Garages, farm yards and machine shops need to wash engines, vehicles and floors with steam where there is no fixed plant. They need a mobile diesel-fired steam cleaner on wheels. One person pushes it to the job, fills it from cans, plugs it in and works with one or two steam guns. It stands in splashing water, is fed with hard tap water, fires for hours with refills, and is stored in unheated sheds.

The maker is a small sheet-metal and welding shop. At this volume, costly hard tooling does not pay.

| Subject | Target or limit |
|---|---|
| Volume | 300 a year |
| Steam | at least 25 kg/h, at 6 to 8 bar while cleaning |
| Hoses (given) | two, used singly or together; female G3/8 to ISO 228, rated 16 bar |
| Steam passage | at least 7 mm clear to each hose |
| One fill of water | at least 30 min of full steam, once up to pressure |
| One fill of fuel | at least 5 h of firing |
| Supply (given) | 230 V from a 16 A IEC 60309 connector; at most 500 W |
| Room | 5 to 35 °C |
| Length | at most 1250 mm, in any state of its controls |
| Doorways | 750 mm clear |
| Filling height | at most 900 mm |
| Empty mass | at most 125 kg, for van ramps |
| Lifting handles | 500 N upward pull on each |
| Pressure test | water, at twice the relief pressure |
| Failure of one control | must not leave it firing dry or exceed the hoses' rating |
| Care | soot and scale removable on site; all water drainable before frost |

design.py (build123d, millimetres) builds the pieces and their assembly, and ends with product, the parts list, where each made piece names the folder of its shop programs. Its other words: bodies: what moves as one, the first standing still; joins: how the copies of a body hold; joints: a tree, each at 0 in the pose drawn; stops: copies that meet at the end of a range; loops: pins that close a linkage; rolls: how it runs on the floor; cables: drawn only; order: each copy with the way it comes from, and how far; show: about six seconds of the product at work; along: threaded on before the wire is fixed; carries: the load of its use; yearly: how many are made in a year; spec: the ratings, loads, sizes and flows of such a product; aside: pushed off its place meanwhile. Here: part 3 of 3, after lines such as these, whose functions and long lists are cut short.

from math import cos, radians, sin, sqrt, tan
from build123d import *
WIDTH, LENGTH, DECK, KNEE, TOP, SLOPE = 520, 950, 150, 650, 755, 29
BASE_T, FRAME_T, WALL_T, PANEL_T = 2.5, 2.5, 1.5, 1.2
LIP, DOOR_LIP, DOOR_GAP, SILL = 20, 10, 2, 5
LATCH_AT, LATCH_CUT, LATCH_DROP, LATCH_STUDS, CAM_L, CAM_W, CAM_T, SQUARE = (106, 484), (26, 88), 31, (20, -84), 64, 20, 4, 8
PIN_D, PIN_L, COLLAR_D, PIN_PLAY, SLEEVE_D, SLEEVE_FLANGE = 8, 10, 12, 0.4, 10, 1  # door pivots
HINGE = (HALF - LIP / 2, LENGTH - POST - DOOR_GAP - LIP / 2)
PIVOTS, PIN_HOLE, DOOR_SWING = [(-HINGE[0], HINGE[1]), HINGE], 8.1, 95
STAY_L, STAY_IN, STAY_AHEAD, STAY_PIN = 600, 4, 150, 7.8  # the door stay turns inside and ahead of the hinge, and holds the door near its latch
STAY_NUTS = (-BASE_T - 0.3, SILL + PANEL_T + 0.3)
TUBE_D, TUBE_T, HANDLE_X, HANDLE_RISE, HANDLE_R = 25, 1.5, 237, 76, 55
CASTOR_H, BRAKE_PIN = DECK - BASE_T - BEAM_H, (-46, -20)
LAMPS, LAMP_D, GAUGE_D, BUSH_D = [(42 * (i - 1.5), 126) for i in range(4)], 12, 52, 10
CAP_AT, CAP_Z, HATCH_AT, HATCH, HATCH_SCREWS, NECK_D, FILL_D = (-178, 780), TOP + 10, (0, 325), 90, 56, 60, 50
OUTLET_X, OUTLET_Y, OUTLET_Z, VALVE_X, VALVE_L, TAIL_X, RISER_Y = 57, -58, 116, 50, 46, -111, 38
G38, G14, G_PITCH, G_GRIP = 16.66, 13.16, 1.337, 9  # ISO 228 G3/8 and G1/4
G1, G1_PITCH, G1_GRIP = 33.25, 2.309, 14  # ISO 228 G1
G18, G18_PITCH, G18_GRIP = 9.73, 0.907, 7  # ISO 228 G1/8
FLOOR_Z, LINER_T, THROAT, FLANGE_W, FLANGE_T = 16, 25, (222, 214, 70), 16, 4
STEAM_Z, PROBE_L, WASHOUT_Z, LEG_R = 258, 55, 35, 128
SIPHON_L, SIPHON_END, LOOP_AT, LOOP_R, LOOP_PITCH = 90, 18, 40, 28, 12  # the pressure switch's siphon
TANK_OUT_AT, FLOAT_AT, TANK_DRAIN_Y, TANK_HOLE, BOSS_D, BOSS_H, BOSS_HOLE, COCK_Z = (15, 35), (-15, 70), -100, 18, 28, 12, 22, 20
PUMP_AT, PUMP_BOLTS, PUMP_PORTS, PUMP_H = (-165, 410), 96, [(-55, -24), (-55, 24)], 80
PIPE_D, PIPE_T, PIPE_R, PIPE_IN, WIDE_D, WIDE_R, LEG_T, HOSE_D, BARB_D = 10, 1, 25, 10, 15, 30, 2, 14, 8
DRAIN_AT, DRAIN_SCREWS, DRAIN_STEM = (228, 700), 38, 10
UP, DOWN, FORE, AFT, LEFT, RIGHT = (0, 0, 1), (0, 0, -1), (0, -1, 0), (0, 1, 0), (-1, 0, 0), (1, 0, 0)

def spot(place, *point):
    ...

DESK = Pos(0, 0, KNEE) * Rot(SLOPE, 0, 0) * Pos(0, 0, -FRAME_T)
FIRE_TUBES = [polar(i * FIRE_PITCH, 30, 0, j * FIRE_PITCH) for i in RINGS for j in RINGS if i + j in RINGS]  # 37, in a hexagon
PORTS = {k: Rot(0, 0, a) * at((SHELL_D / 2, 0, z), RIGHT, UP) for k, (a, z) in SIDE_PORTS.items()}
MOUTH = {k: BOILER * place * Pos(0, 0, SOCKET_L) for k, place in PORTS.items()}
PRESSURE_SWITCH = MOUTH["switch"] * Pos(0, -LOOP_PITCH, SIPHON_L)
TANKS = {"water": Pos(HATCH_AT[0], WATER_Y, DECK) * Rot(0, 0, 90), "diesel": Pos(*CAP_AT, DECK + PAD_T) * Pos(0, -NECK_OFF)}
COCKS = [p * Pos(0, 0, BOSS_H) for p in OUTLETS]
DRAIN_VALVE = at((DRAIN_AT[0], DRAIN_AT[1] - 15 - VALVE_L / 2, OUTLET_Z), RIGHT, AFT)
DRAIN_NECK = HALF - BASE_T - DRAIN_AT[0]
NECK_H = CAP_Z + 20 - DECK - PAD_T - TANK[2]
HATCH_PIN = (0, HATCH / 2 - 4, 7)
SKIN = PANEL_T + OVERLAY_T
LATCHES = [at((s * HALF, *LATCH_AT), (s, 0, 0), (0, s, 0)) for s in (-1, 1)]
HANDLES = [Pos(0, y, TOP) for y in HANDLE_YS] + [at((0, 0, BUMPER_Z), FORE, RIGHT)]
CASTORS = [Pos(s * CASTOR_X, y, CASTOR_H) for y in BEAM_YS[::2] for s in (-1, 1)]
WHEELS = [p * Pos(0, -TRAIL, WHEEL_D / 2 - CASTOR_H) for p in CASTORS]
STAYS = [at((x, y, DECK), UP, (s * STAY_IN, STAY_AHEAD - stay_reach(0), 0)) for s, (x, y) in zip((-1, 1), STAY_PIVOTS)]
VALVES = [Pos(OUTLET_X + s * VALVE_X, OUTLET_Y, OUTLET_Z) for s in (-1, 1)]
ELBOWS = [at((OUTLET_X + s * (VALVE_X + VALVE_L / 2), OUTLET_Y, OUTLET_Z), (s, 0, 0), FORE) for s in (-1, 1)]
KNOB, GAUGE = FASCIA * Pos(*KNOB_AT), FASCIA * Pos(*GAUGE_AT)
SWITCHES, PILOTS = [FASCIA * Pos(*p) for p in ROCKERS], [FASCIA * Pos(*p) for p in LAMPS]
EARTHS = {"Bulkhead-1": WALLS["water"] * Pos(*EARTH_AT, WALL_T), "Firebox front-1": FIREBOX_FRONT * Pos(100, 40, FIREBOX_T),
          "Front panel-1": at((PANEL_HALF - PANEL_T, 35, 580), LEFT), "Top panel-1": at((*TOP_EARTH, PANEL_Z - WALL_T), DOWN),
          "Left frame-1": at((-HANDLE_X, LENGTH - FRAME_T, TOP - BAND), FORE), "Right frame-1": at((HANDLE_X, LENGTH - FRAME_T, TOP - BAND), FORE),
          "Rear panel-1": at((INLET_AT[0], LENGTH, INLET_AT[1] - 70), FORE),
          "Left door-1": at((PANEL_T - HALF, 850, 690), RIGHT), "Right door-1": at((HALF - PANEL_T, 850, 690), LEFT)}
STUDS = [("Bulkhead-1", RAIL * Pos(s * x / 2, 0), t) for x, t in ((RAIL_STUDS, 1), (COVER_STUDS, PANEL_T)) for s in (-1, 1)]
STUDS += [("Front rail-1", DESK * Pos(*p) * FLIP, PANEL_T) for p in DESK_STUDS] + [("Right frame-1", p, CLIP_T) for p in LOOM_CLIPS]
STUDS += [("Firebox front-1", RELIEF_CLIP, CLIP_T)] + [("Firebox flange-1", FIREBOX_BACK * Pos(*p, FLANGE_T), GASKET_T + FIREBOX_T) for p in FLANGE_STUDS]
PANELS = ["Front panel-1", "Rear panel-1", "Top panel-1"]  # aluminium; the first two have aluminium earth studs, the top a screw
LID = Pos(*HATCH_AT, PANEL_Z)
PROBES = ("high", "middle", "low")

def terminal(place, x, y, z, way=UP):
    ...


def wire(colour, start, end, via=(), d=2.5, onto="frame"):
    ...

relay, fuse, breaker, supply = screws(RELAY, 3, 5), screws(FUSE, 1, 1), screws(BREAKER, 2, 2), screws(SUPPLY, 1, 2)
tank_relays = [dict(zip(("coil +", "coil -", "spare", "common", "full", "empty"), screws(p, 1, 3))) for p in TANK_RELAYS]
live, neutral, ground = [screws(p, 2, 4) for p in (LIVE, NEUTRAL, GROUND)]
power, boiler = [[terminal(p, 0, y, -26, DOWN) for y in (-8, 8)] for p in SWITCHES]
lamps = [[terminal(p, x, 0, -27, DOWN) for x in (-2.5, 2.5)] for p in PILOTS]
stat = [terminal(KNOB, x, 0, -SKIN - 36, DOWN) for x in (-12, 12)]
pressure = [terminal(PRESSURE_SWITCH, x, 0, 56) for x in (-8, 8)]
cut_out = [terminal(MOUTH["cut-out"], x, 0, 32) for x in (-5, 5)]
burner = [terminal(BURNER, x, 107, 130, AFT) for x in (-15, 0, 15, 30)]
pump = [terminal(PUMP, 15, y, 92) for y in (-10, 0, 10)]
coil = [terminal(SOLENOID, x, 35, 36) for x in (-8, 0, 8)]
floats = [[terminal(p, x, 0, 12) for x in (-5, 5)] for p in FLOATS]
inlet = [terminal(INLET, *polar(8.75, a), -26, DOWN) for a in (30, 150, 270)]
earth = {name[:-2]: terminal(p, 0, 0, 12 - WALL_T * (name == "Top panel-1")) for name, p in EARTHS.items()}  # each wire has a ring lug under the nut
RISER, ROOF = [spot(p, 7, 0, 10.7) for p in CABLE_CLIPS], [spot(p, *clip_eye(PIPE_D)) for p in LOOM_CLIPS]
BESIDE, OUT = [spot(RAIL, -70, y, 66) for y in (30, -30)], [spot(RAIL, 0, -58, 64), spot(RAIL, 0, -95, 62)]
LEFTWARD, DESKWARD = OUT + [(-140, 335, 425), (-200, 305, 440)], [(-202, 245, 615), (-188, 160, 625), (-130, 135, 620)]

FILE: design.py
TO_DESK, FROM_DESK = LEFTWARD + [(-203, 266, 475)] + RISER + DESKWARD, DESKWARD[::-1] + [(-200, 310, 630), (-130, 400, 650)]
REARWARD = OUT + [(130, 335, 430), (205, 312, 460), (222, 312, 620), (228, 335, 735), *ROOF, (232, 865, 740), (222, 880, 680)]
TO_BOILER, TO_PUMP = OUT + [(20, 400, 450), (110, 460, 520)], OUT + [(-110, 365, 420), (-150, 385, 320)]

TO_FLOATS = [LEFTWARD + [(-232, 262, 390), (-228, 242, 260)], OUT + [(-120, 380, 440), (-190, 490, 400), (-195, 520, 260)]]
RED, BROWN, BLUE, GREEN, BLACK = "red plastic", "brown plastic", "blue plastic", "green and yellow plastic", "black plastic"

CABLES = [
    wire(BROWN, fuse[0], inlet[0], BESIDE + REARWARD, 3), wire(BLUE, breaker[1], inlet[1], BESIDE + REARWARD, 3), wire(GREEN, ground[0], inlet[2], REARWARD, 3),
    wire(BROWN, fuse[1], breaker[0], BESIDE[::-1]), wire(BROWN, breaker[2], power[0], TO_DESK), wire(BLUE, breaker[3], neutral[4]),
    wire(BROWN, live[0], power[1], TO_DESK), wire(BROWN, live[1], supply[0]), wire(BLUE, neutral[0], supply[1]), wire(BLUE, neutral[1], relay[1]),
    *[w for f, r, feed, lamp, way in zip(floats, tank_relays, live[4:], lamps[2:], TO_FLOATS) for w in (
        wire(RED, supply[2], f[0], way), wire(RED, r["coil +"], f[1], way), wire(BLACK, r["coil -"], supply[3]),
        wire(BROWN, feed, r["common"]), wire(BROWN, r["empty"], lamp[0], TO_DESK))],
    wire(BROWN, tank_relays[0]["full"], relay[0]), wire(BROWN, tank_relays[1]["full"], boiler[0], TO_DESK),
    wire(BROWN, live[2], lamps[0][0], TO_DESK), wire(BROWN, relay[2], boiler[1], TO_DESK), wire(BROWN, relay[3], stat[0], TO_DESK),
    wire(BROWN, stat[1], pressure[0], FROM_DESK + [(-10, 402, 652)]), wire(BROWN, pressure[1], cut_out[0], [(45, 405, 665), (80, 490, 570)]),
    wire(BROWN, cut_out[1], burner[0], [(62, 490, 550), (40, 410, 460)]), wire(BLUE, neutral[5], burner[1], OUT), wire(BROWN, live[6], burner[3], OUT),
    wire(BROWN, burner[0], lamps[1][0], TO_DESK[1:]),
    wire(BROWN, relay[4], pump[0], TO_PUMP), wire(BLUE, neutral[6], pump[1], TO_PUMP),
    *[wire(colour, a, b, [(-180, 455, 300)]) for colour, a, b in zip((BROWN, BLUE, GREEN), pump, coil)],
    *[wire(BLUE, n, lamp[1], TO_DESK) for n, lamp in zip(neutral[2:4] + 2 * neutral[7:], lamps)],
    *[wire(BLACK, e, terminal(MOUTH[k], 0, 3, 35, AFT), TO_BOILER + [spot(MOUTH[k], -15, 30, 55)]) for e, k in zip(relay[5:], PROBES)],
    *[wire(GREEN, a, b, way, 3) for a, (b, way) in zip(ground[1:] + ground[7:], [
        (earth["Bulkhead"], OUT), (burner[2], OUT), (pump[2], TO_PUMP), (earth["Firebox front"], OUT + [(110, 410, 420), (150, 470, 350), (150, 472, 220)]),
        (earth["Front panel"], TO_DESK + [(120, 120, 590)]), (earth["Top panel"], OUT + [(-90, 400, 470), (-150, 420, 660)]),
        (earth["Right frame"], REARWARD[:-1] + [(232, 885, 715)]), (relay[8], [])])],
    wire(GREEN, inlet[2], earth["Rear panel"], d=3),
    # a slack loop to each door, over the diesel tank's shoulder on the left
    *[wire(GREEN, earth[f"{side} frame"], earth[f"{side} door"], [(s * 218, 915, 724), (s * 207, 885, 735), (s * 210, 855, 737), (s * 234, 850, 724), (s * 242, 850, 704)], 3, f"{side.lower()} door")
      for side, s in (("Left", -1), ("Right", 1))],
    wire("copper", terminal(GAUGE, 0, 0, -40, DOWN), terminal(MOUTH["gauge"], 0, 0, 18), FROM_DESK + [(10, 410, 625), (105, 480, 655)], 3),
    wire("copper", terminal(KNOB, 0, 10, -SKIN - 28, DOWN), terminal(MOUTH["bulb"], 0, 0, 14), FROM_DESK + [(150, 480, 560)], 1.5),
]


def made(name, material, finish):
    return {name: {"folder": name.lower().replace(" ", "_"), "material": material, "finish": finish}}


def bought(name, title, finish=None, material=None, grams=None, *threads, **more):
    words = {"bought": title, "finish": finish, "material": material, "grams": grams, "threads": list(threads), **more}
    return {name: {k: v for k, v in words.items() if v}}


def thread(male, a, b, d=G38, pitch=G_PITCH):
    a, b = [p if isinstance(p, tuple) else (0, 0, p) for p in (a, b)]
    return {"male": male, "d": d, "pitch": pitch, "from": a, "to": b}


def some(name, first, last=None):
    """Copies 1 to first, or first to last."""
    return [f"{name}-{i}" for i in (range(first, last + 1) if last else range(1, first + 1))]


def bolts(name, *numbers):
    return some(name + " bolt, thread lock", *numbers)


def join(copies, onto, how):
    return [[c, onto, how] for c in copies]


def screws_of(name, *numbers):
    return some(name + " screw, thread lock", *numbers)


EARTH_STUDS = dict(zip([k for k in EARTHS if k not in PANELS] + PANELS, some("Earth stud", len(EARTHS) - len(PANELS)) + some("Panel stud", 2)))


def earthing(sheet, *kinds):
    """The steps that put a sheet's earth stud or nut."""
    nut = f"Earth nut-{list(EARTHS).index(sheet) + 1}"
    return [put(EARTH_STUDS[sheet] if kind == "stud" else nut, axis(EARTHS[sheet]), 14) for kind in kinds]


def studs(sheet, kind="Stud"):
    return [f"{kind}-{i}" for i, (carrier, _, _) in enumerate(STUDS, 1) if carrier == sheet]


def put(copies, way=UP, travel=30, **more):
    copies = [copies] if isinstance(copies, str) else copies
    return {"put": copies, **(more or {"from": list(way), "travel": travel})}


def group(name, steps, way=UP, travel=30, **more):
    return [{"group": name, "steps": steps}, put("@" + name, way, travel, **more)]


def axis(place, way=UP):
    return terminal(place, 0, 0, 0, way)[1]


def joint(name, moves, place, way, span=None, on="frame", kind="hinge", **more):
    return {"name": name, "type": kind, "on": on, "moves": moves, "at": place.position, "axis": axis(place, way), **({"range": span} if span else {}), **more}


S235, DC01, STAINLESS, BRASS = "mild steel S235", "steel DC01", "stainless steel 304", "brass"
P265, P235, ALUMINIUM = "mild steel P265GH", "mild steel P235GH", "aluminium 5754"  # the first two with certificates, for the boiler
STEEL, BLACK_COAT, DARK_COAT, GREY_COAT, BLUE_COAT = "stainless steel", "#0c0c0e paint", "#45464d paint", "#bdbdc4 paint", "#3554c4 paint"
MALE = thread(True, 0, -G_GRIP)
CASTOR = "swivel castor 100 x 32, 80 kg, plate 105 x 85 with holes 80 x 60, the rear pair with total-lock brake"
LATCH, VALVE = "flush cabinet latch 122 x 40 with key lock, pop-out handle and detent", "steam ball valve G3/8, 16 bar 200 C, PTFE seats, blue lever"
ROCKER, PILOT = "rocker switch 22 x 30, 250 V 16 A, IP65", "LED pilot lamp 12 mm 230 V 0.5 W"
DIAL, STAT = "capillary pressure gauge 52 mm, 0 to 16 bar", "capillary thermostat 50 to 200 C, 250 V 16 A"
HATCH_UNIT = "water filler hatch 90 x 90 with gasket, vented hinged lid and spout"
DRAIN_UNIT, COCK = "panel-mounted steam ball valve G3/8, 16 bar 200 C, with wing handle", "angle tank cock G3/8 with 8 mm barb, for water and diesel"
DESK_WAY, SOCKETS = axis(DESK), dict(zip(PORTS, some("Socket", len(PORTS) - 2) + some("Washout socket", 2)))
FITTINGS = {"safety": "Safety elbow-1", "switch": "Siphon-1", "gauge": "Gauge nipple-1", "steam": "Steam elbow-1", "high": "High probe-1",
            "middle": "Middle probe-1", "low": "Low probe-1", "cut-out": "Overheat cut-out-1", "bulb": "Bulb pocket-1", "feed": "Check valve-1",
            "side washout": "Washout plug-1", "rear washout": "Washout plug-2"}
MODULES = ["Level relay-1", "Power supply-1", *some("Tank relay", 2), "Fuse holder-1", "Residual-current breaker-1", *some("Terminal block", 2), "Earth block-1"]
TUBES, TAPES, BULKHEADS = some("Fire tube", len(FIRE_TUBES)), some("Turbulator", len(FIRE_TUBES)), ["Bulkhead-1", "Diesel bulkhead-1"]
FORKS = some("Castor fork", 2) + some("Brake fork", 2)
HANDS = [(1, "left", "Left", LEFT), (2, "right", "Right", RIGHT)]

product = {
    "name": "Mobile diesel-fired steam cleaner",
    "yearly": 300,

    "pieces": {k: v for piece in [
        *[made(n, S235, BLACK_COAT) for n in ("Base", "Cross beam", "Outlet bracket", "Outlet guard")],
        *[made(n, DC01, BLACK_COAT) for n in ("Bulkhead", "Diesel bulkhead", "Tank strap", "Control cover", "Cover floor", "Edge guard")],
        *[made(n, S235, DARK_COAT) for n in ("Left frame", "Right frame", "Front rail", "Rear rail")], made("Hinge block", S235, "zinc steel"),
        *[made(n, DC01, GREY_COAT) for n in ("Left door", "Right door")],
        *[made(n, ALUMINIUM, BLUE_COAT) for n in ("Front panel", "Top panel", "Rear panel")],
        *[made(n, STAINLESS, STEEL) for n in ("Bottom pivot pin", "Exhaust surround")],
        *[made(n, S235, "chrome") for n in ("Handle", "Handle plug")],
        *[made(n, S235, "black paint") for n in ("Firebox", "Firebox side", "Firebox floor", "Firebox front", "Firebox flange", "Firebox cover",
                                                 "Smoke box", "Smoke cover", "Flue")],
        *[made(n, P265, "black paint") for n in ("Lower tube sheet", "Upper tube sheet", "Boiler shell", "Socket", "Washout socket")],
        *[made(n, P235, "black paint") for n in ("Fire tube", "Drain leg")],
        *[made(n, "copper", "copper") for n in ("Steam pipe", "Feed pipe", "Drain pipe", "Relief pipe")],
        made("Water tank", "HDPE", "white plastic"), made("Diesel tank", "HDPE", BLACK), made("Tank pad", "cork", "cork"),
        made("Overlay", "PET", "#4f9a3a plastic"),
        *[bought(n + " nut", "CLINCH M6") for n in ("Deck", "Strap", "Foot", "Front", "Rear", "Guard")], *[bought(n + " nut", "CLINCH M4") for n in ("Top", "Rim", "Inlet")],
        bought("Castor nut", "hexagon weld nut DIN 929 M8", BLACK_COAT, "steel", 6, thread(False, -0.8, 6.5, 8, 1.25)), bought("Standoff", "STANDOFF M6x20"),
        *[bought(n + " bolt, thread lock", f"ISO4017 {size} A2", STEEL) for n, size in
          [("Deck", "M6x10"), ("Strap", "M6x10"), ("Foot", "M6x10"), ("Clip", "M6x10"), ("Castor", "M8x16")]],
        *[bought(n + " screw, thread lock", f"{size} A2", STEEL) for n, size in
          [("Top", "ISO7380 M4x10"), ("Inlet", "ISO7380 M4x10"), ("Rear", "ISO7380 M6x10"), ("Valve", "ISO7380 M6x10"), ("Handle", "ISO4762 M8x16"), ("Block", "ISO10642 M8x35"), ("Long", "ISO7380 M6x12")]],
        bought("Front screw, thread lock", "ISO7380 M6x10 A2", "blackened steel"),
        bought("Pivot screw, thread lock", "shoulder screw ISO 7379 8 x 10, M6, A2", STEEL, STAINLESS, 12, thread(True, 0, -11, 6, 1)),
        bought("Cam nut", "ISO7040 M6 stainless", STEEL), bought("Latch nut", "ISO10511 M4 stainless", STEEL),
        bought("Handle washer", "large washer ISO 7093 M8 A2", STEEL, STAINLESS, 6), bought("Block pin", "spring pin ISO 8752 4 x 12, stainless", STEEL, "stainless spring steel 301", 1),
        bought("Pivot bush", "plain bush 8 x 10 x 10 with flange 13", BLACK, "acetal (POM)", 0.6),
        bought("Door stay", f"sliding door stay {STAY_L} with two shouldered M6 pins, stainless", STEEL, STAINLESS, 240,
               thread(True, STAY_NUTS[0], STAY_NUTS[0] - 8, 6, 1), thread(True, (STAY_L, 0, STAY_NUTS[1]), (STAY_L, 0, STAY_NUTS[1] + 8), 6, 1)),
        *[bought(n, f"weld stud ISO 13918 M6x{length} A2", STEEL, STAINLESS, length / 4, thread(True, 0, length, 6, 1))
          for n, length in (("Stud", 12), ("Earth stud", 12), ("Burner stud", 16), ("Smoke stud", 40))],
        *[bought(n, "serrated flange lock nut DIN 6923 M6 A2", STEEL, STAINLESS, 3, thread(False, 0, 6, 6, 1)) for n in ("Stud nut", "Earth nut", "Burner nut", "Smoke nut", "Stay nut")],
        bought("Panel nut", "ISO4035 M10x1 stainless", STEEL), bought("Pilot nut", "ISO4035 M12x1 stainless", STEEL),
        bought("Castor plate", CASTOR, "zinc steel", "steel", 250), bought("Brake pedal", CASTOR, "zinc steel", "steel", 70),
        *[bought(n + " fork", CASTOR, "zinc steel", "steel", 300) for n in ("Castor", "Brake")],
        bought("Wheel hub", CASTOR, "#c4c8cc plastic", "PP", 80), bought("Tyre", CASTOR, "#77777f rubber", "rubber", 180),
        bought("Latch housing", LATCH, "chrome", "zinc", 130, *[thread(True, (0, y, 0), (0, y, -7), 4, 0.7) for y in LATCH_STUDS]),
        bought("Latch spindle", LATCH, "chrome", "zinc", 15, thread(True, -15, -23.2, 6, 1)), bought("Latch handle", LATCH, "chrome", "zinc", 40),
        bought("Latch cam", "ramped latch cam 64 for an 8 mm square", "zinc steel", "steel", 38),
        bought("Firebox liner", "ceramic fibre combustion chamber 426 x 264 x 224, 1430 C, with 13 mm of microporous backing", "white", "ceramic fibre", 2900),
        bought("Turbulator", "twisted-tape turbulator 15 x 1 x 300 with hanger, heat-resistant stainless 310", STEEL, "stainless steel 310", 37),
        bought("Burner gasket", "steel-reinforced graphite flange gasket 120 x 120 x 2, 450 C", "dark grey", "graphite", 25),
        *[bought(n + " gasket", f"glass-fibre gasket tape {w} x 2.5, 550 C", "dark grey", "glass fibre felt", 2 * w) for n, w in (("Firebox", FLANGE_W), ("Smoke", 10))],
        *[bought(n, f"aluminised glass-fibre heat shield {size} x 6, silicone adhesive, 250 C", "aluminium", "glass fibre felt", grams)
          for n, size, grams in [("Heat shield", "585 x 378", 260), ("Rear shield", "300 x 250", 90), ("Door shield", "380 x 180", 80)]],
        *[bought(n, "mineral wool blanket 25 mm in glass cloth, 600 C", "#e4e0d4 cloth", "mineral wool felt", grams) for n, grams in [("Lagging", 850), ("Flue lagging", 200)]],
        bought("Flue seal", "flue collar seal 154, silicone-coated glass felt, 300 C", "dark grey", "glass fibre felt", 25),
        bought("Top seal", "self-adhesive sealing strip 16 x 2", "black rubber", "rubber EPDM", 80),
        bought("Spout grommet", "tank grommet 42 x 50", "black rubber", "rubber EPDM", 10), bought("Neck grommet", "panel grommet 60 x 68", "black rubber", "rubber NBR", 8),
        bought("Lagging band", "stainless banding 12 x 0.5", STEEL, STAINLESS, 45, flexible=True),
        bought("Burner", "oil burner 230 V 130 W, 30 kW, with fan, fuel pump, solenoid, igniter, photocell, lock-out and 3 min of post-purge", "black paint", "steel", 8000, thread(False, (-110, 12, 105), (-110, 2, 105))),
        bought("Feed pump", "boiler feed pump with motor 230 V 150 W, 60 L/h at 15 bar, self-priming, with bypass, thermal cut-out and G1/8 drain port", "dark grey paint", BRASS, 2800,
               *[thread(False, (*p, PUMP_H), (*p, PUMP_H - 10)) for p in PUMP_PORTS], thread(False, (-55, -38, 46), (-55, -30, 46), G18, G18_PITCH)),
        *[bought(n, title, BRASS, BRASS, grams, MALE) for n, title, grams in [
            ("Gauge nipple", "gauge capillary nipple G3/8", 30), ("Steam union", "long compression union G3/8 x 10", 75), ("Valve union", "compression union G3/8 x 10", 50),
            ("Steam elbow", "compression elbow G3/8 x 10", 70), ("Drain elbow", "compression elbow G3/8 x 15", 90), ("Tank plug", "hexagon plug G3/8", 40),
            ("Pressure switch", "steam pressure switch G3/8, off at 8 bar, on at 7 bar, 250 V 10 A", 150), ("Safety valve", "steam safety valve G3/8, 11 bar, outlet for 15 mm tube", 150),
            ("Bulb pocket", "thermostat bulb pocket G3/8 x 65", 55), ("Overheat cut-out", "manual-reset thermal cut-out G3/8 x 75 with sprung tip, 200 C, 250 V 10 A", 80),
            ("Check valve", "angle check valve G3/8 x 10, 16 bar", 120),
            ("Fuel filter", "diesel filter G3/8 with 8 mm barb", 120), ("Water strainer", "mesh strainer G3/8 with 8 mm barb", 120)]],
        *[bought(f"{k.capitalize()} probe", f"side-entry level probe G3/8 x {PROBE_L}, stainless rod sleeved in PTFE", STEEL, STAINLESS, 45, MALE) for k in PROBES],
        bought("Safety elbow", "street elbow G3/8", BRASS, BRASS, 70, MALE, thread(False, (22, 0, 15), (12, 0, 15))),
        bought("Siphon", "pigtail siphon G3/8, male and female, stainless tube 10 x 1, 25 bar 250 C", STEEL, STAINLESS, 100, MALE,
               thread(False, *[(0, -LOOP_PITCH, z) for z in (SIPHON_L, SIPHON_L - G_GRIP - 1)])),
        bought("Washout plug", "hexagon plug G1", BRASS, BRASS, 150, thread(True, 0, -G1_GRIP, G1, G1_PITCH)),
        bought("Feed solenoid", "solenoid valve G3/8 x 10, 230 V 8 W, normally shut, with G1/8 drain port above its seat", BRASS, BRASS, 300, MALE,
               thread(False, (-12, 0, 18), (-4, 0, 18), G18, G18_PITCH)),
        bought("Drain plug", "hexagon plug G1/8", BRASS, BRASS, 12, thread(True, 0, -G18_GRIP, G18, G18_PITCH)),
        bought("Panel stud", "weld stud ISO 13918 M6x12 AlMg3", "aluminium", "aluminium", 1, thread(True, 0, 12, 6, 1)),
        bought("Guard spacer", "spacer 12 x 7 x 4, glass-filled nylon", BLACK, "PA6-GF30", 0.4),
        bought("Warning label", "hot-surface label 50 x 25, self-adhesive", "#f2c11c plastic", "PET", 0.3),
        bought("Loom grommet", "split loom grommet for a notch of 44 x 26, with lips to tie round the wires", "black rubber", "rubber EPDM", 8),
        bought("Drain valve", DRAIN_UNIT, "nickel", BRASS, 220, *[thread(False, (s * 23, 0, 0), (s * 13, 0, 0)) for s in (-1, 1)],
               *[thread(False, (s * DRAIN_SCREWS / 2, 0, DRAIN_NECK), (s * DRAIN_SCREWS / 2, 0, DRAIN_NECK - 9), 6, 1) for s in (-1, 1)]),
        bought("Drain wing", DRAIN_UNIT, "red paint", STAINLESS, 45),
        bought("Tank cock", COCK, BRASS, BRASS, 85, MALE), bought("Cock tap", COCK, BRASS, BRASS, 35),
        bought("Outlet nipple", "long nipple G3/8 x 59", "nickel", BRASS, 70, thread(True, 0, -14), thread(True, 36, 45)),
        bought("Skirt elbow", "female elbow G3/8", BRASS, BRASS, 90, thread(False, 0, 10), thread(False, *[(x, 0, RISER_Y - 2 * BASE_T) for x in (20, 10)])),
        bought("Outlet tee", "branch tee G3/8", BRASS, BRASS, 110, thread(False, 22, 12), *[thread(True, (s * 27, 0, 0), (s * 36, 0, 0)) for s in (-1, 1)]),
        bought("Outlet elbow", "male elbow G3/8 x G3/8", BRASS, BRASS, 80, MALE),
        bought("Valve body", VALVE, "nickel", BRASS, 100, *[thread(False, (s * 23, 0, 0), (s * 13, 0, 0)) for s in (-1, 1)]),
        bought("Valve lever", VALVE, STEEL, STAINLESS, 34), bought("Valve grip", VALVE, "#2c4fc0 plastic", "PVC", 4),
        bought("Drain union", "female compression union G1/4 x 10", BRASS, BRASS, 45, thread(False, 0, 10, G14)),
        bought("Drain tail", "hose tail G1/4 x 10", BRASS, BRASS, 30, thread(True, 0, -11.5, G14)),
        bought("Water hose", "reinforced hose 8 x 14", "black rubber", "rubber EPDM", 70, flexible=True),
        bought("Fuel hose", "fuel hose 8 x 14", "black rubber", "rubber NBR", 70, flexible=True),
        bought("Hose clip", "worm-drive hose clip 10 to 16, stainless", STEEL, STAINLESS, 8),
        *[bought(n, f"P-clip {d} mm, stainless", STEEL, STAINLESS, d / 3, flexible=True) for n, d in (("Pipe clip", PIPE_D), ("Relief clip", WIDE_D))],
        bought("Cable clip", "edge clip with cable tie, for sheet of 1 to 3 mm", BLACK, "PA6", 1.5, flexible=True),
        bought("Tank outlet", "spin-weld boss G3/8", "white plastic", "HDPE", 6, thread(False, BOSS_H, BOSS_H - 10)),
        bought("Float switch", "side-entry float switch 24 V 0.5 A, shut when afloat", BLACK, "PP", 18), bought("Float seal", "push-in tank grommet 18 x 14", "black rubber", "rubber NBR", 2),
        bought("Filler neck", "spin-weld filler neck M60 x 3", BLACK, "HDPE", 45, thread(True, NECK_H, NECK_H - 20, NECK_D, 3)),
        bought("Diesel cap", "vented fuel cap M60 x 3 with NBR gasket", BLACK, "PA6", 70, thread(False, 0, 20, NECK_D, 3)),
        bought("Filler hatch", HATCH_UNIT, BLACK, "PA6-GF30", 40), bought("Filler lid", HATCH_UNIT, BLACK, "PA6-GF30", 30),
        bought("Thermostat", STAT, "zinc steel", "steel", 70, thread(True, -1, 7, BUSH_D, 1)), bought("Thermostat spindle", STAT, "zinc steel", "steel", 6),
        bought("Thermostat knob", "thermostat knob 54 mm with spring clip, for a 6 mm D shaft", BLACK, "PA6", 20),
        bought("Rocker switch", ROCKER, BLACK, "PA6", 10), bought("Power rocker", ROCKER, "#4fb870 plastic", "PC", 3), bought("Boiler rocker", ROCKER, "#d8504a plastic", "PC", 3),
        bought("Pilot bezel", PILOT, "chrome", BRASS, 8, thread(True, 0, -18, LAMP_D, 1)), bought("Pilot lamp", PILOT, "clear", "PC", 2),
        bought("Gauge case", DIAL, "black paint", "steel", 90, thread(True, -24, -40, 10, 1)), bought("Gauge dial", DIAL, "white paint", "aluminium", 4),
        bought("Gauge hand", DIAL, "black paint", "aluminium", 0.2), bought("Gauge glass", DIAL, "clear", "glass", 6), bought("Gauge clamp", "gauge U clamp 52", "zinc steel", "steel", 25),
        bought("Mounting rail", "DIN rail 35 x 7.5 x 314", "zinc steel", "steel", 95),
        bought("Level relay", "three-probe level relay 230 V 3 W, pump and low-water contacts 8 A", "grey plastic", "PA6 V0", 250),
        bought("Power supply", "rail power supply 230 V to 24 V SELV 0.4 A, double-insulated, short-circuit proof", "grey plastic", "PA6 V0", 75),
        bought("Tank relay", "rail relay, coil 24 V 0.5 W with diode, changeover contact 250 V 16 A, reinforced insulation", "grey plastic", "PA6 V0", 60),
        bought("Fuse holder", "rail fuse holder with slow fuse 250 V 4 A", "grey plastic", "PA6 V0", 40),
        bought("Residual-current breaker", "two-pole RCD 30 mA, 250 V 25 A", "grey plastic", "PA6 V0", 190),
        bought("Earth block", "rail earth terminal block, 8 ways in common", "green and yellow plastic", "PA6 V0", 80),
        bought("Terminal block", "rail terminal block, 8 ways in common, 250 V", "grey plastic", "PA6 V0", 80),
        bought("Mains inlet", "mains inlet IEC 60309 230 V 16 A IP44 with earth", "blue plastic", "PA6 V0", 110),
    ] for k, v in piece.items()},
    "bodies": {
        "frame": ["Base-1"],
        **{k: v for i, side, Side, _ in HANDS for k, v in {
            f"{side} door": [f"{Side} door-1", f"Latch housing-{i}", *some("Latch nut", 2 * i - 1, 2 * i), f"Earth stud-{i + 4}", f"Earth nut-{i + 7}"] + ["Door shield-1"] * (i == 2),
            f"{side} cam": [f"Latch spindle-{i}", f"Latch cam-{i}", f"Cam nut-{i}"], f"{side} latch handle": [f"Latch handle-{i}"],
            f"{side} stay": [f"Door stay-{i}", *some("Stay nut", 2 * i - 1, 2 * i)]}.items()},
        **{f"fork {i}": [fork] for i, fork in enumerate(FORKS, 1)}, **{f"wheel {i}": [f"Wheel hub-{i}", f"Tyre-{i}"] for i in range(1, 5)},
        **{f"pedal {i}": [f"Brake pedal-{i}"] for i in (1, 2)}, **{f"lever {i}": [f"Valve lever-{i}", f"Valve grip-{i}"] for i in (1, 2)},
        "drain wing": ["Drain wing-1"], "water tap": ["Cock tap-1"], "diesel tap": ["Cock tap-2"],
        "power rocker": ["Power rocker-1"], "boiler rocker": ["Boiler rocker-1"], "knob": ["Thermostat spindle-1", "Thermostat knob-1"],
        "gauge hand": ["Gauge hand-1"], "lid": ["Filler lid-1"], "cap": ["Diesel cap-1"]},
    "joins": [
        # MIG welds on the chassis and the boiler, TIG on frame, handles and pivot pins, projection welds on the nuts, stud welds, spin welds on the tanks
        *join(some("Cross beam", 3) + BULKHEADS + some("Bottom pivot pin", 2) + ["Outlet bracket-1"], "Base-1", "weld"), ["Outlet bracket-1", "Cross beam-1", "weld"],
        *[[rail, frame, "weld"] for rail in ("Front rail-1", "Rear rail-1") for frame in ("Left frame-1", "Right frame-1")],
        *join(some("Castor nut", 8), "Cross beam-1", "weld"), *join(some("Castor nut", 9, 16), "Cross beam-3", "weld"),
        *[[stud, sheet, "weld"] for stud, (sheet, _, _) in zip(some("Stud", len(STUDS)), STUDS)],
        *join(some("Burner stud", 4), "Firebox front-1", "weld"), *join(some("Smoke stud", 4), "Upper tube sheet-1", "weld"),
        *[[stud, sheet, "weld"] for sheet, stud in EARTH_STUDS.items()], ["Cover floor-1", "Bulkhead-1", "weld"],
        *join(["Firebox side-1", "Firebox floor-1"], "Firebox-1", "weld"), ["Firebox side-1", "Firebox floor-1", "weld"],
        *[j for end in ("Firebox front-1", "Firebox flange-1") for j in join(["Firebox-1", "Firebox side-1", "Firebox floor-1"], end, "weld")],
        *[[tape, tube, "rests"] for tape, tube in zip(TAPES, TUBES)], ["Flue lagging-1", "Smoke cover-1", "rests"],

        *[[plug, f"Handle-{i // 2 + 1}", "weld"] for i, plug in enumerate(some("Handle plug", 6))],
        *join(TUBES + ["Boiler shell-1", "Drain leg-1", "Firebox-1"], "Lower tube sheet-1", "weld"),
        *join(TUBES + ["Boiler shell-1", "Smoke box-1"], "Upper tube sheet-1", "weld"), ["Flue-1", "Smoke cover-1", "weld"],
        *join(SOCKETS.values(), "Boiler shell-1", "weld"), *join(some("Lagging band", 2), "Lagging-1", "tie"),  # a buckle shuts each band
        *join(["Tank outlet-1", "Tank outlet-3"], "Water tank-1", "weld"), *join(["Tank outlet-2", "Tank outlet-4", "Filler neck-1"], "Diesel tank-1", "weld"),
        ["Spout grommet-1", "Water tank-1", "press"], ["Neck grommet-1", "Top panel-1", "press"],
        *join(["Float switch-1", "Water tank-1"], "Float seal-1", "press"), *join(["Float switch-2", "Diesel tank-1"], "Float seal-2", "press"),
        # self-clinching parts, pressed in before coating
        *join(some("Deck nut", 6) + some("Guard nut", 8), "Base-1", "press"), ["Standoff-1", "Bulkhead-1", "press"], *join(some("Front nut", 2), "Front panel-1", "press"),
        *join(some("Top nut", 8), "Top panel-1", "press"), *join(some("Inlet nut", 4), "Rear panel-1", "press"),
        ["Rim nut-7", "Front rail-1", "press"], ["Rim nut-8", "Rear rail-1", "press"],
        *[j for i, _, Side, _ in HANDS for j in (*join(some("Strap nut", 4 * i - 3, 4 * i), BULKHEADS[i - 1], "press"), *join(some("Rim nut", 3 * i - 2, 3 * i), f"{Side} frame-1", "press"),
                                                 *join(some("Foot nut", 2 * i - 1, 2 * i) + some("Rear nut", 3 * i - 2, 3 * i), f"{Side} frame-1", "press"))],
        *[j for i in (1, 2) for j in ([f"Block pin-{i}", f"Hinge block-{i}", "press"], [f"Pivot bush-{i}", f"Bottom pivot pin-{i}", "press"],
                                      [f"Pivot bush-{i + 2}", f"Pivot screw, thread lock-{i}", "press"])],
        # pipe threads are sealed with sealant; each pipe end is gripped by an olive under a nut that can be undone
        *join(["Steam elbow-1", "Steam union-1"], "Steam pipe-1", "crimp"), *join(["Feed solenoid-1", "Check valve-1"], "Feed pipe-1", "crimp"),
        *join(["Valve union-1", "Drain union-1"], "Drain pipe-1", "crimp"), ["Drain elbow-1", "Drain leg-1", "crimp"], ["Safety valve-1", "Relief pipe-1", "crimp"],
        *join(["Tank cock-1", "Water strainer-1"], "Water hose-1", "press"), *join(["Tank cock-2", "Fuel filter-1"], "Fuel hose-1", "press"),
        *join(some("Hose clip", 2), "Water hose-1", "clamp"), *join(some("Hose clip", 3, 4), "Fuel hose-1", "clamp"), ["Pipe clip-1", "Steam pipe-1", "clamp"],
        ["Relief clip-1", "Relief pipe-1", "clamp"], *join(some("Cable clip", 2), "Bulkhead-1", "clamp"),
        ["Heat shield-1", "Diesel bulkhead-1", "glue"], ["Rear shield-1", "Rear panel-1", "glue"], ["Top seal-1", "Top panel-1", "glue"],
        ["Door shield-1", "Right door-1", "glue"], ["Tank pad-1", "Base-1", "glue"],
        ["Warning label-1", "Outlet guard-1", "glue"], ["Warning label-2", "Edge guard-1", "glue"], ["Loom grommet-1", "Cover floor-1", "press"],
        ["Overlay-1", "Front panel-1", "glue"], *join(some("Rocker switch", 2), "Front panel-1", "snap"), ["Thermostat knob-1", "Thermostat spindle-1", "press"],
        *[[grip, lever, "press"] for grip, lever in zip(some("Valve grip", 2), some("Valve lever", 2))],
        *join(MODULES, "Mounting rail-1", "snap")],
    "joints": [
        *[j for i, side, Side, way in HANDS for j in (
            joint(f"{side} door", f"{side} door", Pos(*PIVOTS[i - 1], DECK), (0, 0, way[0]), [0, DOOR_SWING], after={f"{side} release": 5, f"{side} latch": 90}, holds_by="hand"),
            joint(f"{side} stay", f"{side} stay", STAYS[i - 1], (0, 0, way[0])),
            joint(f"{side} latch", f"{side} cam", LATCHES[i - 1], (0, 0, way[0]), [0, 90], f"{side} door", after={f"{side} release": 5}, holds_by=[f"Latch spindle-{i}", f"Latch housing-{i}"]),
            joint(f"{side} release", f"{side} latch handle", LATCHES[i - 1], UP, [0, 5], f"{side} cam", "slide"))],  # the handle swings out on a pin
        *[joint(f"swivel {i}", f"fork {i}", place, UP) for i, place in enumerate(CASTORS, 1)],
        *[joint(f"wheel {i}", f"wheel {i}", place, RIGHT, on=f"fork {i}") for i, place in enumerate(WHEELS, 1)],
        *[joint(f"brake {i}", f"pedal {i}", place * Pos(0, *BRAKE_PIN), RIGHT, [0, 15], f"fork {i + 2}", holds_by=[f"Brake pedal-{i}", f"Brake fork-{i}"])
          for i, place in enumerate(CASTORS[2:], 1)],
        *[joint(f"{side} valve", f"lever {i}", VALVES[i - 1], DOWN, [0, 90], holds_by=[f"Valve lever-{i}", f"Valve body-{i}"]) for i, side, _, _ in HANDS],
        joint("drain valve", "drain wing", DRAIN_VALVE, UP, [0, 90], holds_by=["Drain wing-1", "Drain valve-1"]),
        *[joint(f"{k} cock", f"{k} tap", COCKS[i - 1] * Pos(0, 0, COCK_Z), RIGHT, [0, 90], holds_by=[f"Cock tap-{i}", f"Tank cock-{i}"]) for i, k in enumerate(TANKS, 1)],
        *[joint(name, name, place * Pos(0, 0, 2), LEFT, [0, 20], holds_by=[f"{name.capitalize()}-1", f"Rocker switch-{i}"])
          for i, name, place in zip((1, 2), ("power rocker", "boiler rocker"), SWITCHES)],
        joint("thermostat", "knob", KNOB, DOWN, [0, 270], holds_by=["Thermostat spindle-1", "Thermostat-1"]),
        joint("gauge", "gauge hand", GAUGE, DOWN, [0, 270], holds_by="load"),
        joint("lid", "lid", LID * Pos(*HATCH_PIN), LEFT, [0, 110], holds_by="hand"),
        joint("cap", "cap", Pos(*CAP_AT, TOP), UP, [0, 2520], kind="screw", pitch=3, comes_out=True)],
    "stops": [{"joint": f"{side} door", "at": a, "between": [f"{Side} door-1", other]}
              for i, side, Side, _ in HANDS for a, other in ((0, "Front panel-1"), (DOOR_SWING, f"Door stay-{i}"))],

    "loops": [{"type": "slot", "between": [f"{side} door", f"{side} stay"], "at": spot(STAYS[i - 1], STAY_L, 0, SILL), "axis": UP, "along": AFT} for i, side, _, _ in HANDS],
    "rolls": {"along": AFT, "wheels": [[f"wheel {i}", f"Tyre-{i}"] for i in range(1, 5)]},
    "cables": CABLES,
    "order": [
        {"put": ["Base-1"]}, put(some("Guard nut", 4), AFT), put(some("Guard nut", 5, 8), LEFT), put(some("Deck nut", 6), DOWN), put("Cross beam-2", DOWN, 60),
        *group("front beam", [{"put": ["Cross beam-1"]}, put(some("Castor nut", 8))], DOWN, 60), put("Outlet bracket-1", DOWN, 60),
        *group("rear beam", [{"put": ["Cross beam-3"]}, put(some("Castor nut", 9, 16))], DOWN, 60),
        *group("water bulkhead", [{"put": ["Bulkhead-1"]}, put(some("Strap nut", 4) + studs("Bulkhead-1"), AFT), put("Standoff-1", LEFT), *earthing("Bulkhead-1", "stud"), put("Cover floor-1", AFT)]),
        *group("diesel bulkhead", [{"put": ["Diesel bulkhead-1"]}, put(some("Strap nut", 5, 8), RIGHT)]),
        put(some("Bottom pivot pin", 2)), put("Heat shield-1", RIGHT), put("Tank pad-1"), put(some("Pivot bush", 2)), put(some("Door stay", 2)), put(["Stay nut-1", "Stay nut-3"], DOWN),
        *[put([f"Castor plate-{i}", fork, f"Wheel hub-{i}", f"Tyre-{i}"] + [f"Brake pedal-{i - 2}"] * (i > 2), DOWN, 60) for i, fork in enumerate(FORKS, 1)],
        put(bolts("Castor", 16), DOWN, 52),
        *group("drain", [{"put": ["Drain valve-1", "Drain wing-1"]}, put("Drain elbow-1", AFT), *[put(n, FORE) for n in ("Valve union-1", "Drain pipe-1", "Drain union-1")]], DOWN, 60),
        put(screws_of("Valve", 2), RIGHT), put(some("Guard spacer", 4), RIGHT),
        *group("edge guard", [{"put": ["Edge guard-1"]}, put("Warning label-2", RIGHT)], RIGHT), put(screws_of("Long", 5, 8), RIGHT),
        put("Skirt elbow-1", DOWN, 60), put(["Drain tail-1", "Outlet nipple-1"], FORE), put("Steam union-1", UP, 40),
        *[step for i, k, way, last in ((1, "Water", LEFT, "Spout grommet-1"), (2, "Diesel", FORE, "Filler neck-1")) for step in group(f"{k.lower()} tank", [
            {"put": [f"{k} tank-1"]}, put(f"Tank outlet-{i}", way), put(f"Tank outlet-{i + 2}", DOWN), put(last), put(f"Tank plug-{i}", DOWN),
            put([f"Tank cock-{i}", f"Cock tap-{i}"], way), put(f"Float seal-{i}", way), put(f"Float switch-{i}", way, 80)], UP, 620)],
        put(some("Tank strap", 2), FORE, 125), put(bolts("Strap", 4), FORE), put(some("Tank strap", 3, 4), LEFT, 125), put(bolts("Strap", 5, 8), LEFT),
        *group("boiler", [
            {"put": ["Lower tube sheet-1"]}, put("Drain leg-1", DOWN), put("Boiler shell-1"), put("Upper tube sheet-1"), put(TUBES, UP, 330),
            *[put(SOCKETS[k], axis(MOUTH[k])) for k in PORTS], put(some("Smoke stud", 4)), put("Smoke box-1", UP, 50),
            put("Firebox-1", DOWN), put("Firebox side-1", DOWN), put("Firebox floor-1", DOWN),
            *group("firebox front", [{"put": ["Firebox front-1"]}, put(some("Burner stud", 4) + studs("Firebox front-1"), FORE), *earthing("Firebox front-1", "stud")], FORE),
            *group("firebox flange", [{"put": ["Firebox flange-1"]}, put(studs("Firebox flange-1"), AFT)], AFT),
            put("Firebox liner-1", AFT, 440), put("Firebox gasket-1", AFT), put("Firebox cover-1", AFT), put(studs("Firebox flange-1", "Stud nut"), AFT),
            put(TAPES, UP, 350), put("Smoke gasket-1"), *group("smoke cover", [{"put": ["Smoke cover-1"]}, put("Flue-1")]), put(some("Smoke nut", 4)),
            put("Lagging-1", in_place="wound"), put(some("Lagging band", 2), in_place="wound"), put("Flue lagging-1", UP, 50),
            *[put(FITTINGS[k], axis(MOUTH[k]), 80) for k in PORTS], put("Pressure switch-1", axis(PRESSURE_SWITCH)), put("Safety valve-1")], UP, 650),
        put(bolts("Deck", 4)), put("Burner gasket-1", FORE), put("Burner-1", path=[[0, -31, 0], [400, 0, 0]]), put(some("Burner nut", 4), FORE, 12), put("Fuel filter-1"),
        put("Feed pump-1"), put(bolts("Deck", 5, 6)), put(["Water strainer-1", "Feed solenoid-1"]),
        put("Drain plug-1", FORE), put("Drain plug-2", LEFT),
        *[step for i, hose in ((1, "Water hose"), (2, "Fuel hose")) for step in group(hose.lower(), [{"put": [hose + "-1"]}, put(some("Hose clip", 2 * i - 1, 2 * i), DOWN)])],
        put("Feed pipe-1", UP, 500),
        put("Steam pipe-1", UP, 650), put("Pipe clip-1", in_place="opened"), put(bolts("Clip", 1), RIGHT),
        put("Relief pipe-1", path=[[0, -11, 0], [0, 0, 680]]), put("Relief clip-1", in_place="opened"), put(studs("Firebox front-1", "Stud nut"), FORE, 14),
        put("Mounting rail-1", AFT), put(some("Stud nut", 2), AFT), put(MODULES, AFT), put("Loom grommet-1", AFT), put(some("Cable clip", 2), FORE),
        *earthing("Bulkhead-1", "nut"), *earthing("Firebox front-1", "nut"), put("Control cover-1", AFT, 90), put(some("Stud nut", 3, 4), AFT),
        *group("cabinet", [
            {"put": ["Left frame-1"]}, put(some("Foot nut", 2)), put(some("Rear nut", 3), FORE), put(some("Rim nut", 3), DOWN), *earthing("Left frame-1", "stud"),
            *group("front rail", [{"put": ["Front rail-1"]}, put("Rim nut-7", DOWN), put(studs("Front rail-1"), -DESK_WAY)], RIGHT),
            *group("rear rail", [{"put": ["Rear rail-1"]}, put("Rim nut-8", DOWN)], RIGHT),
            *group("right frame", [{"put": ["Right frame-1"]}, put(some("Foot nut", 3, 4)), put(some("Rear nut", 4, 6), FORE),
                                   put(some("Rim nut", 4, 6) + studs("Right frame-1"), DOWN), *earthing("Right frame-1", "stud")], RIGHT),
            put(some("Pipe clip", 2, 4), DOWN), put(studs("Right frame-1", "Stud nut"), DOWN),
            put(some("Earth nut", 5, 6), path=[[0, -80, 0], [0, 0, -600]]),
            *group("front", [
                {"put": ["Front panel-1"]}, put(some("Front nut", 2), AFT), *earthing("Front panel-1", "stud", "nut"), put("Overlay-1", DESK_WAY),
                put(["Rocker switch-1", "Power rocker-1"], DESK_WAY), put(["Rocker switch-2", "Boiler rocker-1"], DESK_WAY),
                *[put([f"Pilot bezel-{i}", f"Pilot lamp-{i}"], DESK_WAY) for i in range(1, 5)], put(some("Pilot nut", 4), -DESK_WAY),
                put(["Thermostat-1", "Thermostat spindle-1"], -DESK_WAY), put("Panel nut-1", DESK_WAY), put("Thermostat knob-1", DESK_WAY),
                put(["Gauge case-1", "Gauge dial-1", "Gauge hand-1", "Gauge glass-1"], DESK_WAY, 50), put("Gauge clamp-1", -DESK_WAY), put("Panel nut-2", -DESK_WAY)],
                path=[-13 * DESK_WAY, [0, 55, 0], [0, 0, -620]]),
            put(screws_of("Front", 2), FORE), put(studs("Front rail-1", "Stud nut"), -DESK_WAY, 14),
            *[step for i in (1, 2) for step in group(f"hinge block {i}", [{"put": [f"Hinge block-{i}"]}, put(f"Block pin-{i}")], path=[[0, 0, -100], [0, -60, 0], [0, 0, -650]])],
            put(some("Handle washer", 2), DOWN),
            *[step for i, place, fixing in zip((1, 2, 3), HANDLES, (screws_of("Handle", 2), screws_of("Block", 2), screws_of("Handle", 3, 4))) for step in (
                *group(f"handle {i}", [{"put": [f"Handle-{i}"]}, put(some("Handle plug", 2 * i - 1, 2 * i), -axis(place))], axis(place)),
                put(fixing, path=[-100 * axis(place), [0, -60 * (i == 2), -650]]))]], UP, 650),
        put(bolts("Foot", 4), DOWN),
        *[step for i, side, Side, way in HANDS for step in (
            *group(f"{side} door", [
                {"put": [f"{Side} door-1"]}, *earthing(f"{Side} door-1", "stud", "nut"), put([f"Latch housing-{i}", f"Latch spindle-{i}", f"Latch handle-{i}"], way),
                put(some("Latch nut", 2 * i - 1, 2 * i), -Vector(way))] + [put("Door shield-1", LEFT)] * (i == 2),
                turn={"at": (way[0] * (HINGE[0] + COLLAR_D / 2 + 1.5), 0, DECK + SILL), "axis": (0, way[0], 0), "angle": 4}, path=[[0, 0, 12], 80 * Vector(way)]),
            *group(f"{side} pivot", [{"put": [f"Pivot screw, thread lock-{i}"]}, put(f"Pivot bush-{i + 2}")],
                   path=[[0, 0, -45], -7 * Vector(way), [0, 22, 0], -45 * Vector(way), [0, 50, 0]]),
            put(f"Stay nut-{2 * i}", path=[[0, 0, 430], -20 * Vector(way), [0, 300, 0], -100 * Vector(way), [0, 0, 400]]),
            *[put(f"{n}-{i}", path=[-14 * Vector(way), [0, 0, 100], [0, 350, 0], -100 * Vector(way), [0, 0, 400]]) for n in ("Latch cam", "Cam nut")])],
        *group("rear", [{"put": ["Rear panel-1"]}, put(some("Inlet nut", 4), FORE), *earthing("Rear panel-1", "stud", "nut"), put("Rear shield-1", FORE),
                        put("Mains inlet-1", AFT), put(screws_of("Inlet", 4), AFT)], AFT, 60), put(screws_of("Rear", 6), AFT),
        *group("top", [{"put": ["Top panel-1"]}, put(some("Top nut", 8), DOWN), put(screws_of("Long", 9, 9)), *earthing("Top panel-1", "nut"), put("Top seal-1", DOWN), put("Neck grommet-1")], UP, 120),
        put(screws_of("Top", 9, 16)), put("Flue seal-1"), put("Exhaust surround-1"), put(["Filler hatch-1", "Filler lid-1"], UP, 80), put(screws_of("Top", 4)),
        put(screws_of("Top", 5, 8), UP, 12) | {"aside": {"Filler lid-1": [0, 0, 40]}},  # the lid is swung open for these
        put("Diesel cap-1"), put("Outlet tee-1", FORE),
        *[step for i, _, _, way in HANDS for step in (put([f"Valve body-{i}", f"Valve lever-{i}", f"Valve grip-{i}"], way, 12), put(f"Outlet elbow-{i}", way))],
        *group("outlet guard", [{"put": ["Outlet guard-1"]}, put("Warning label-1", FORE)], FORE, 170), put(screws_of("Long", 4), FORE)],
    "show": [
        {"move": {"roll": 200, "left valve": 90, "right valve": 90}, "seconds": 1.2},
        {"move": {"power rocker": 20, "boiler rocker": 20, "thermostat": 230}, "seconds": 0.7}, {"light": True, "seconds": 0.4},
        {"move": {"gauge": 135}, "seconds": 0.8}, {"move": {"left valve": 0, "right valve": 0}, "seconds": 0.8},
        {"move": {"left release": 5}, "seconds": 0.2}, {"move": {"left latch": 90}, "seconds": 0.5}, {"move": {"left door": 90}, "seconds": 1.6}],
    "carries": [{"on": [f"Handle-{i}"], "newtons": 500} for i in (1, 2)],
    "spec": {
        "volts": 230, "watts": 300, "hot": {"Firebox-1": 200, "Firebox cover-1": 200, "Smoke cover-1": 280, "Flue-1": 250, "Boiler shell-1": 175, "Steam pipe-1": 175},
        "size": [1160, 543, 844], "grams": 122000,
        "mates": [["Outlet elbow-1", "G3/8"], ["Outlet elbow-2", "G3/8"]],
        "loads": [{"in": "Boiler shell-1", "bar": 11}, {"on": "Handle-2", "newtons": 400, "way": FORE, "at": spot(HANDLES[1], 0, 0, HANDLE_RISE)}],
        "flows": [{"of": "steam", "bar": 8, "in": spot(MOUTH["steam"], 0, 0, 5), "out": spot(place, 30, 0, 15), "bore": 7,
                   "open": {f"{side} valve": 0}, "shut": {f"{side} valve": 90}} for place, side in zip(ELBOWS, ("left", "right"))]},
}
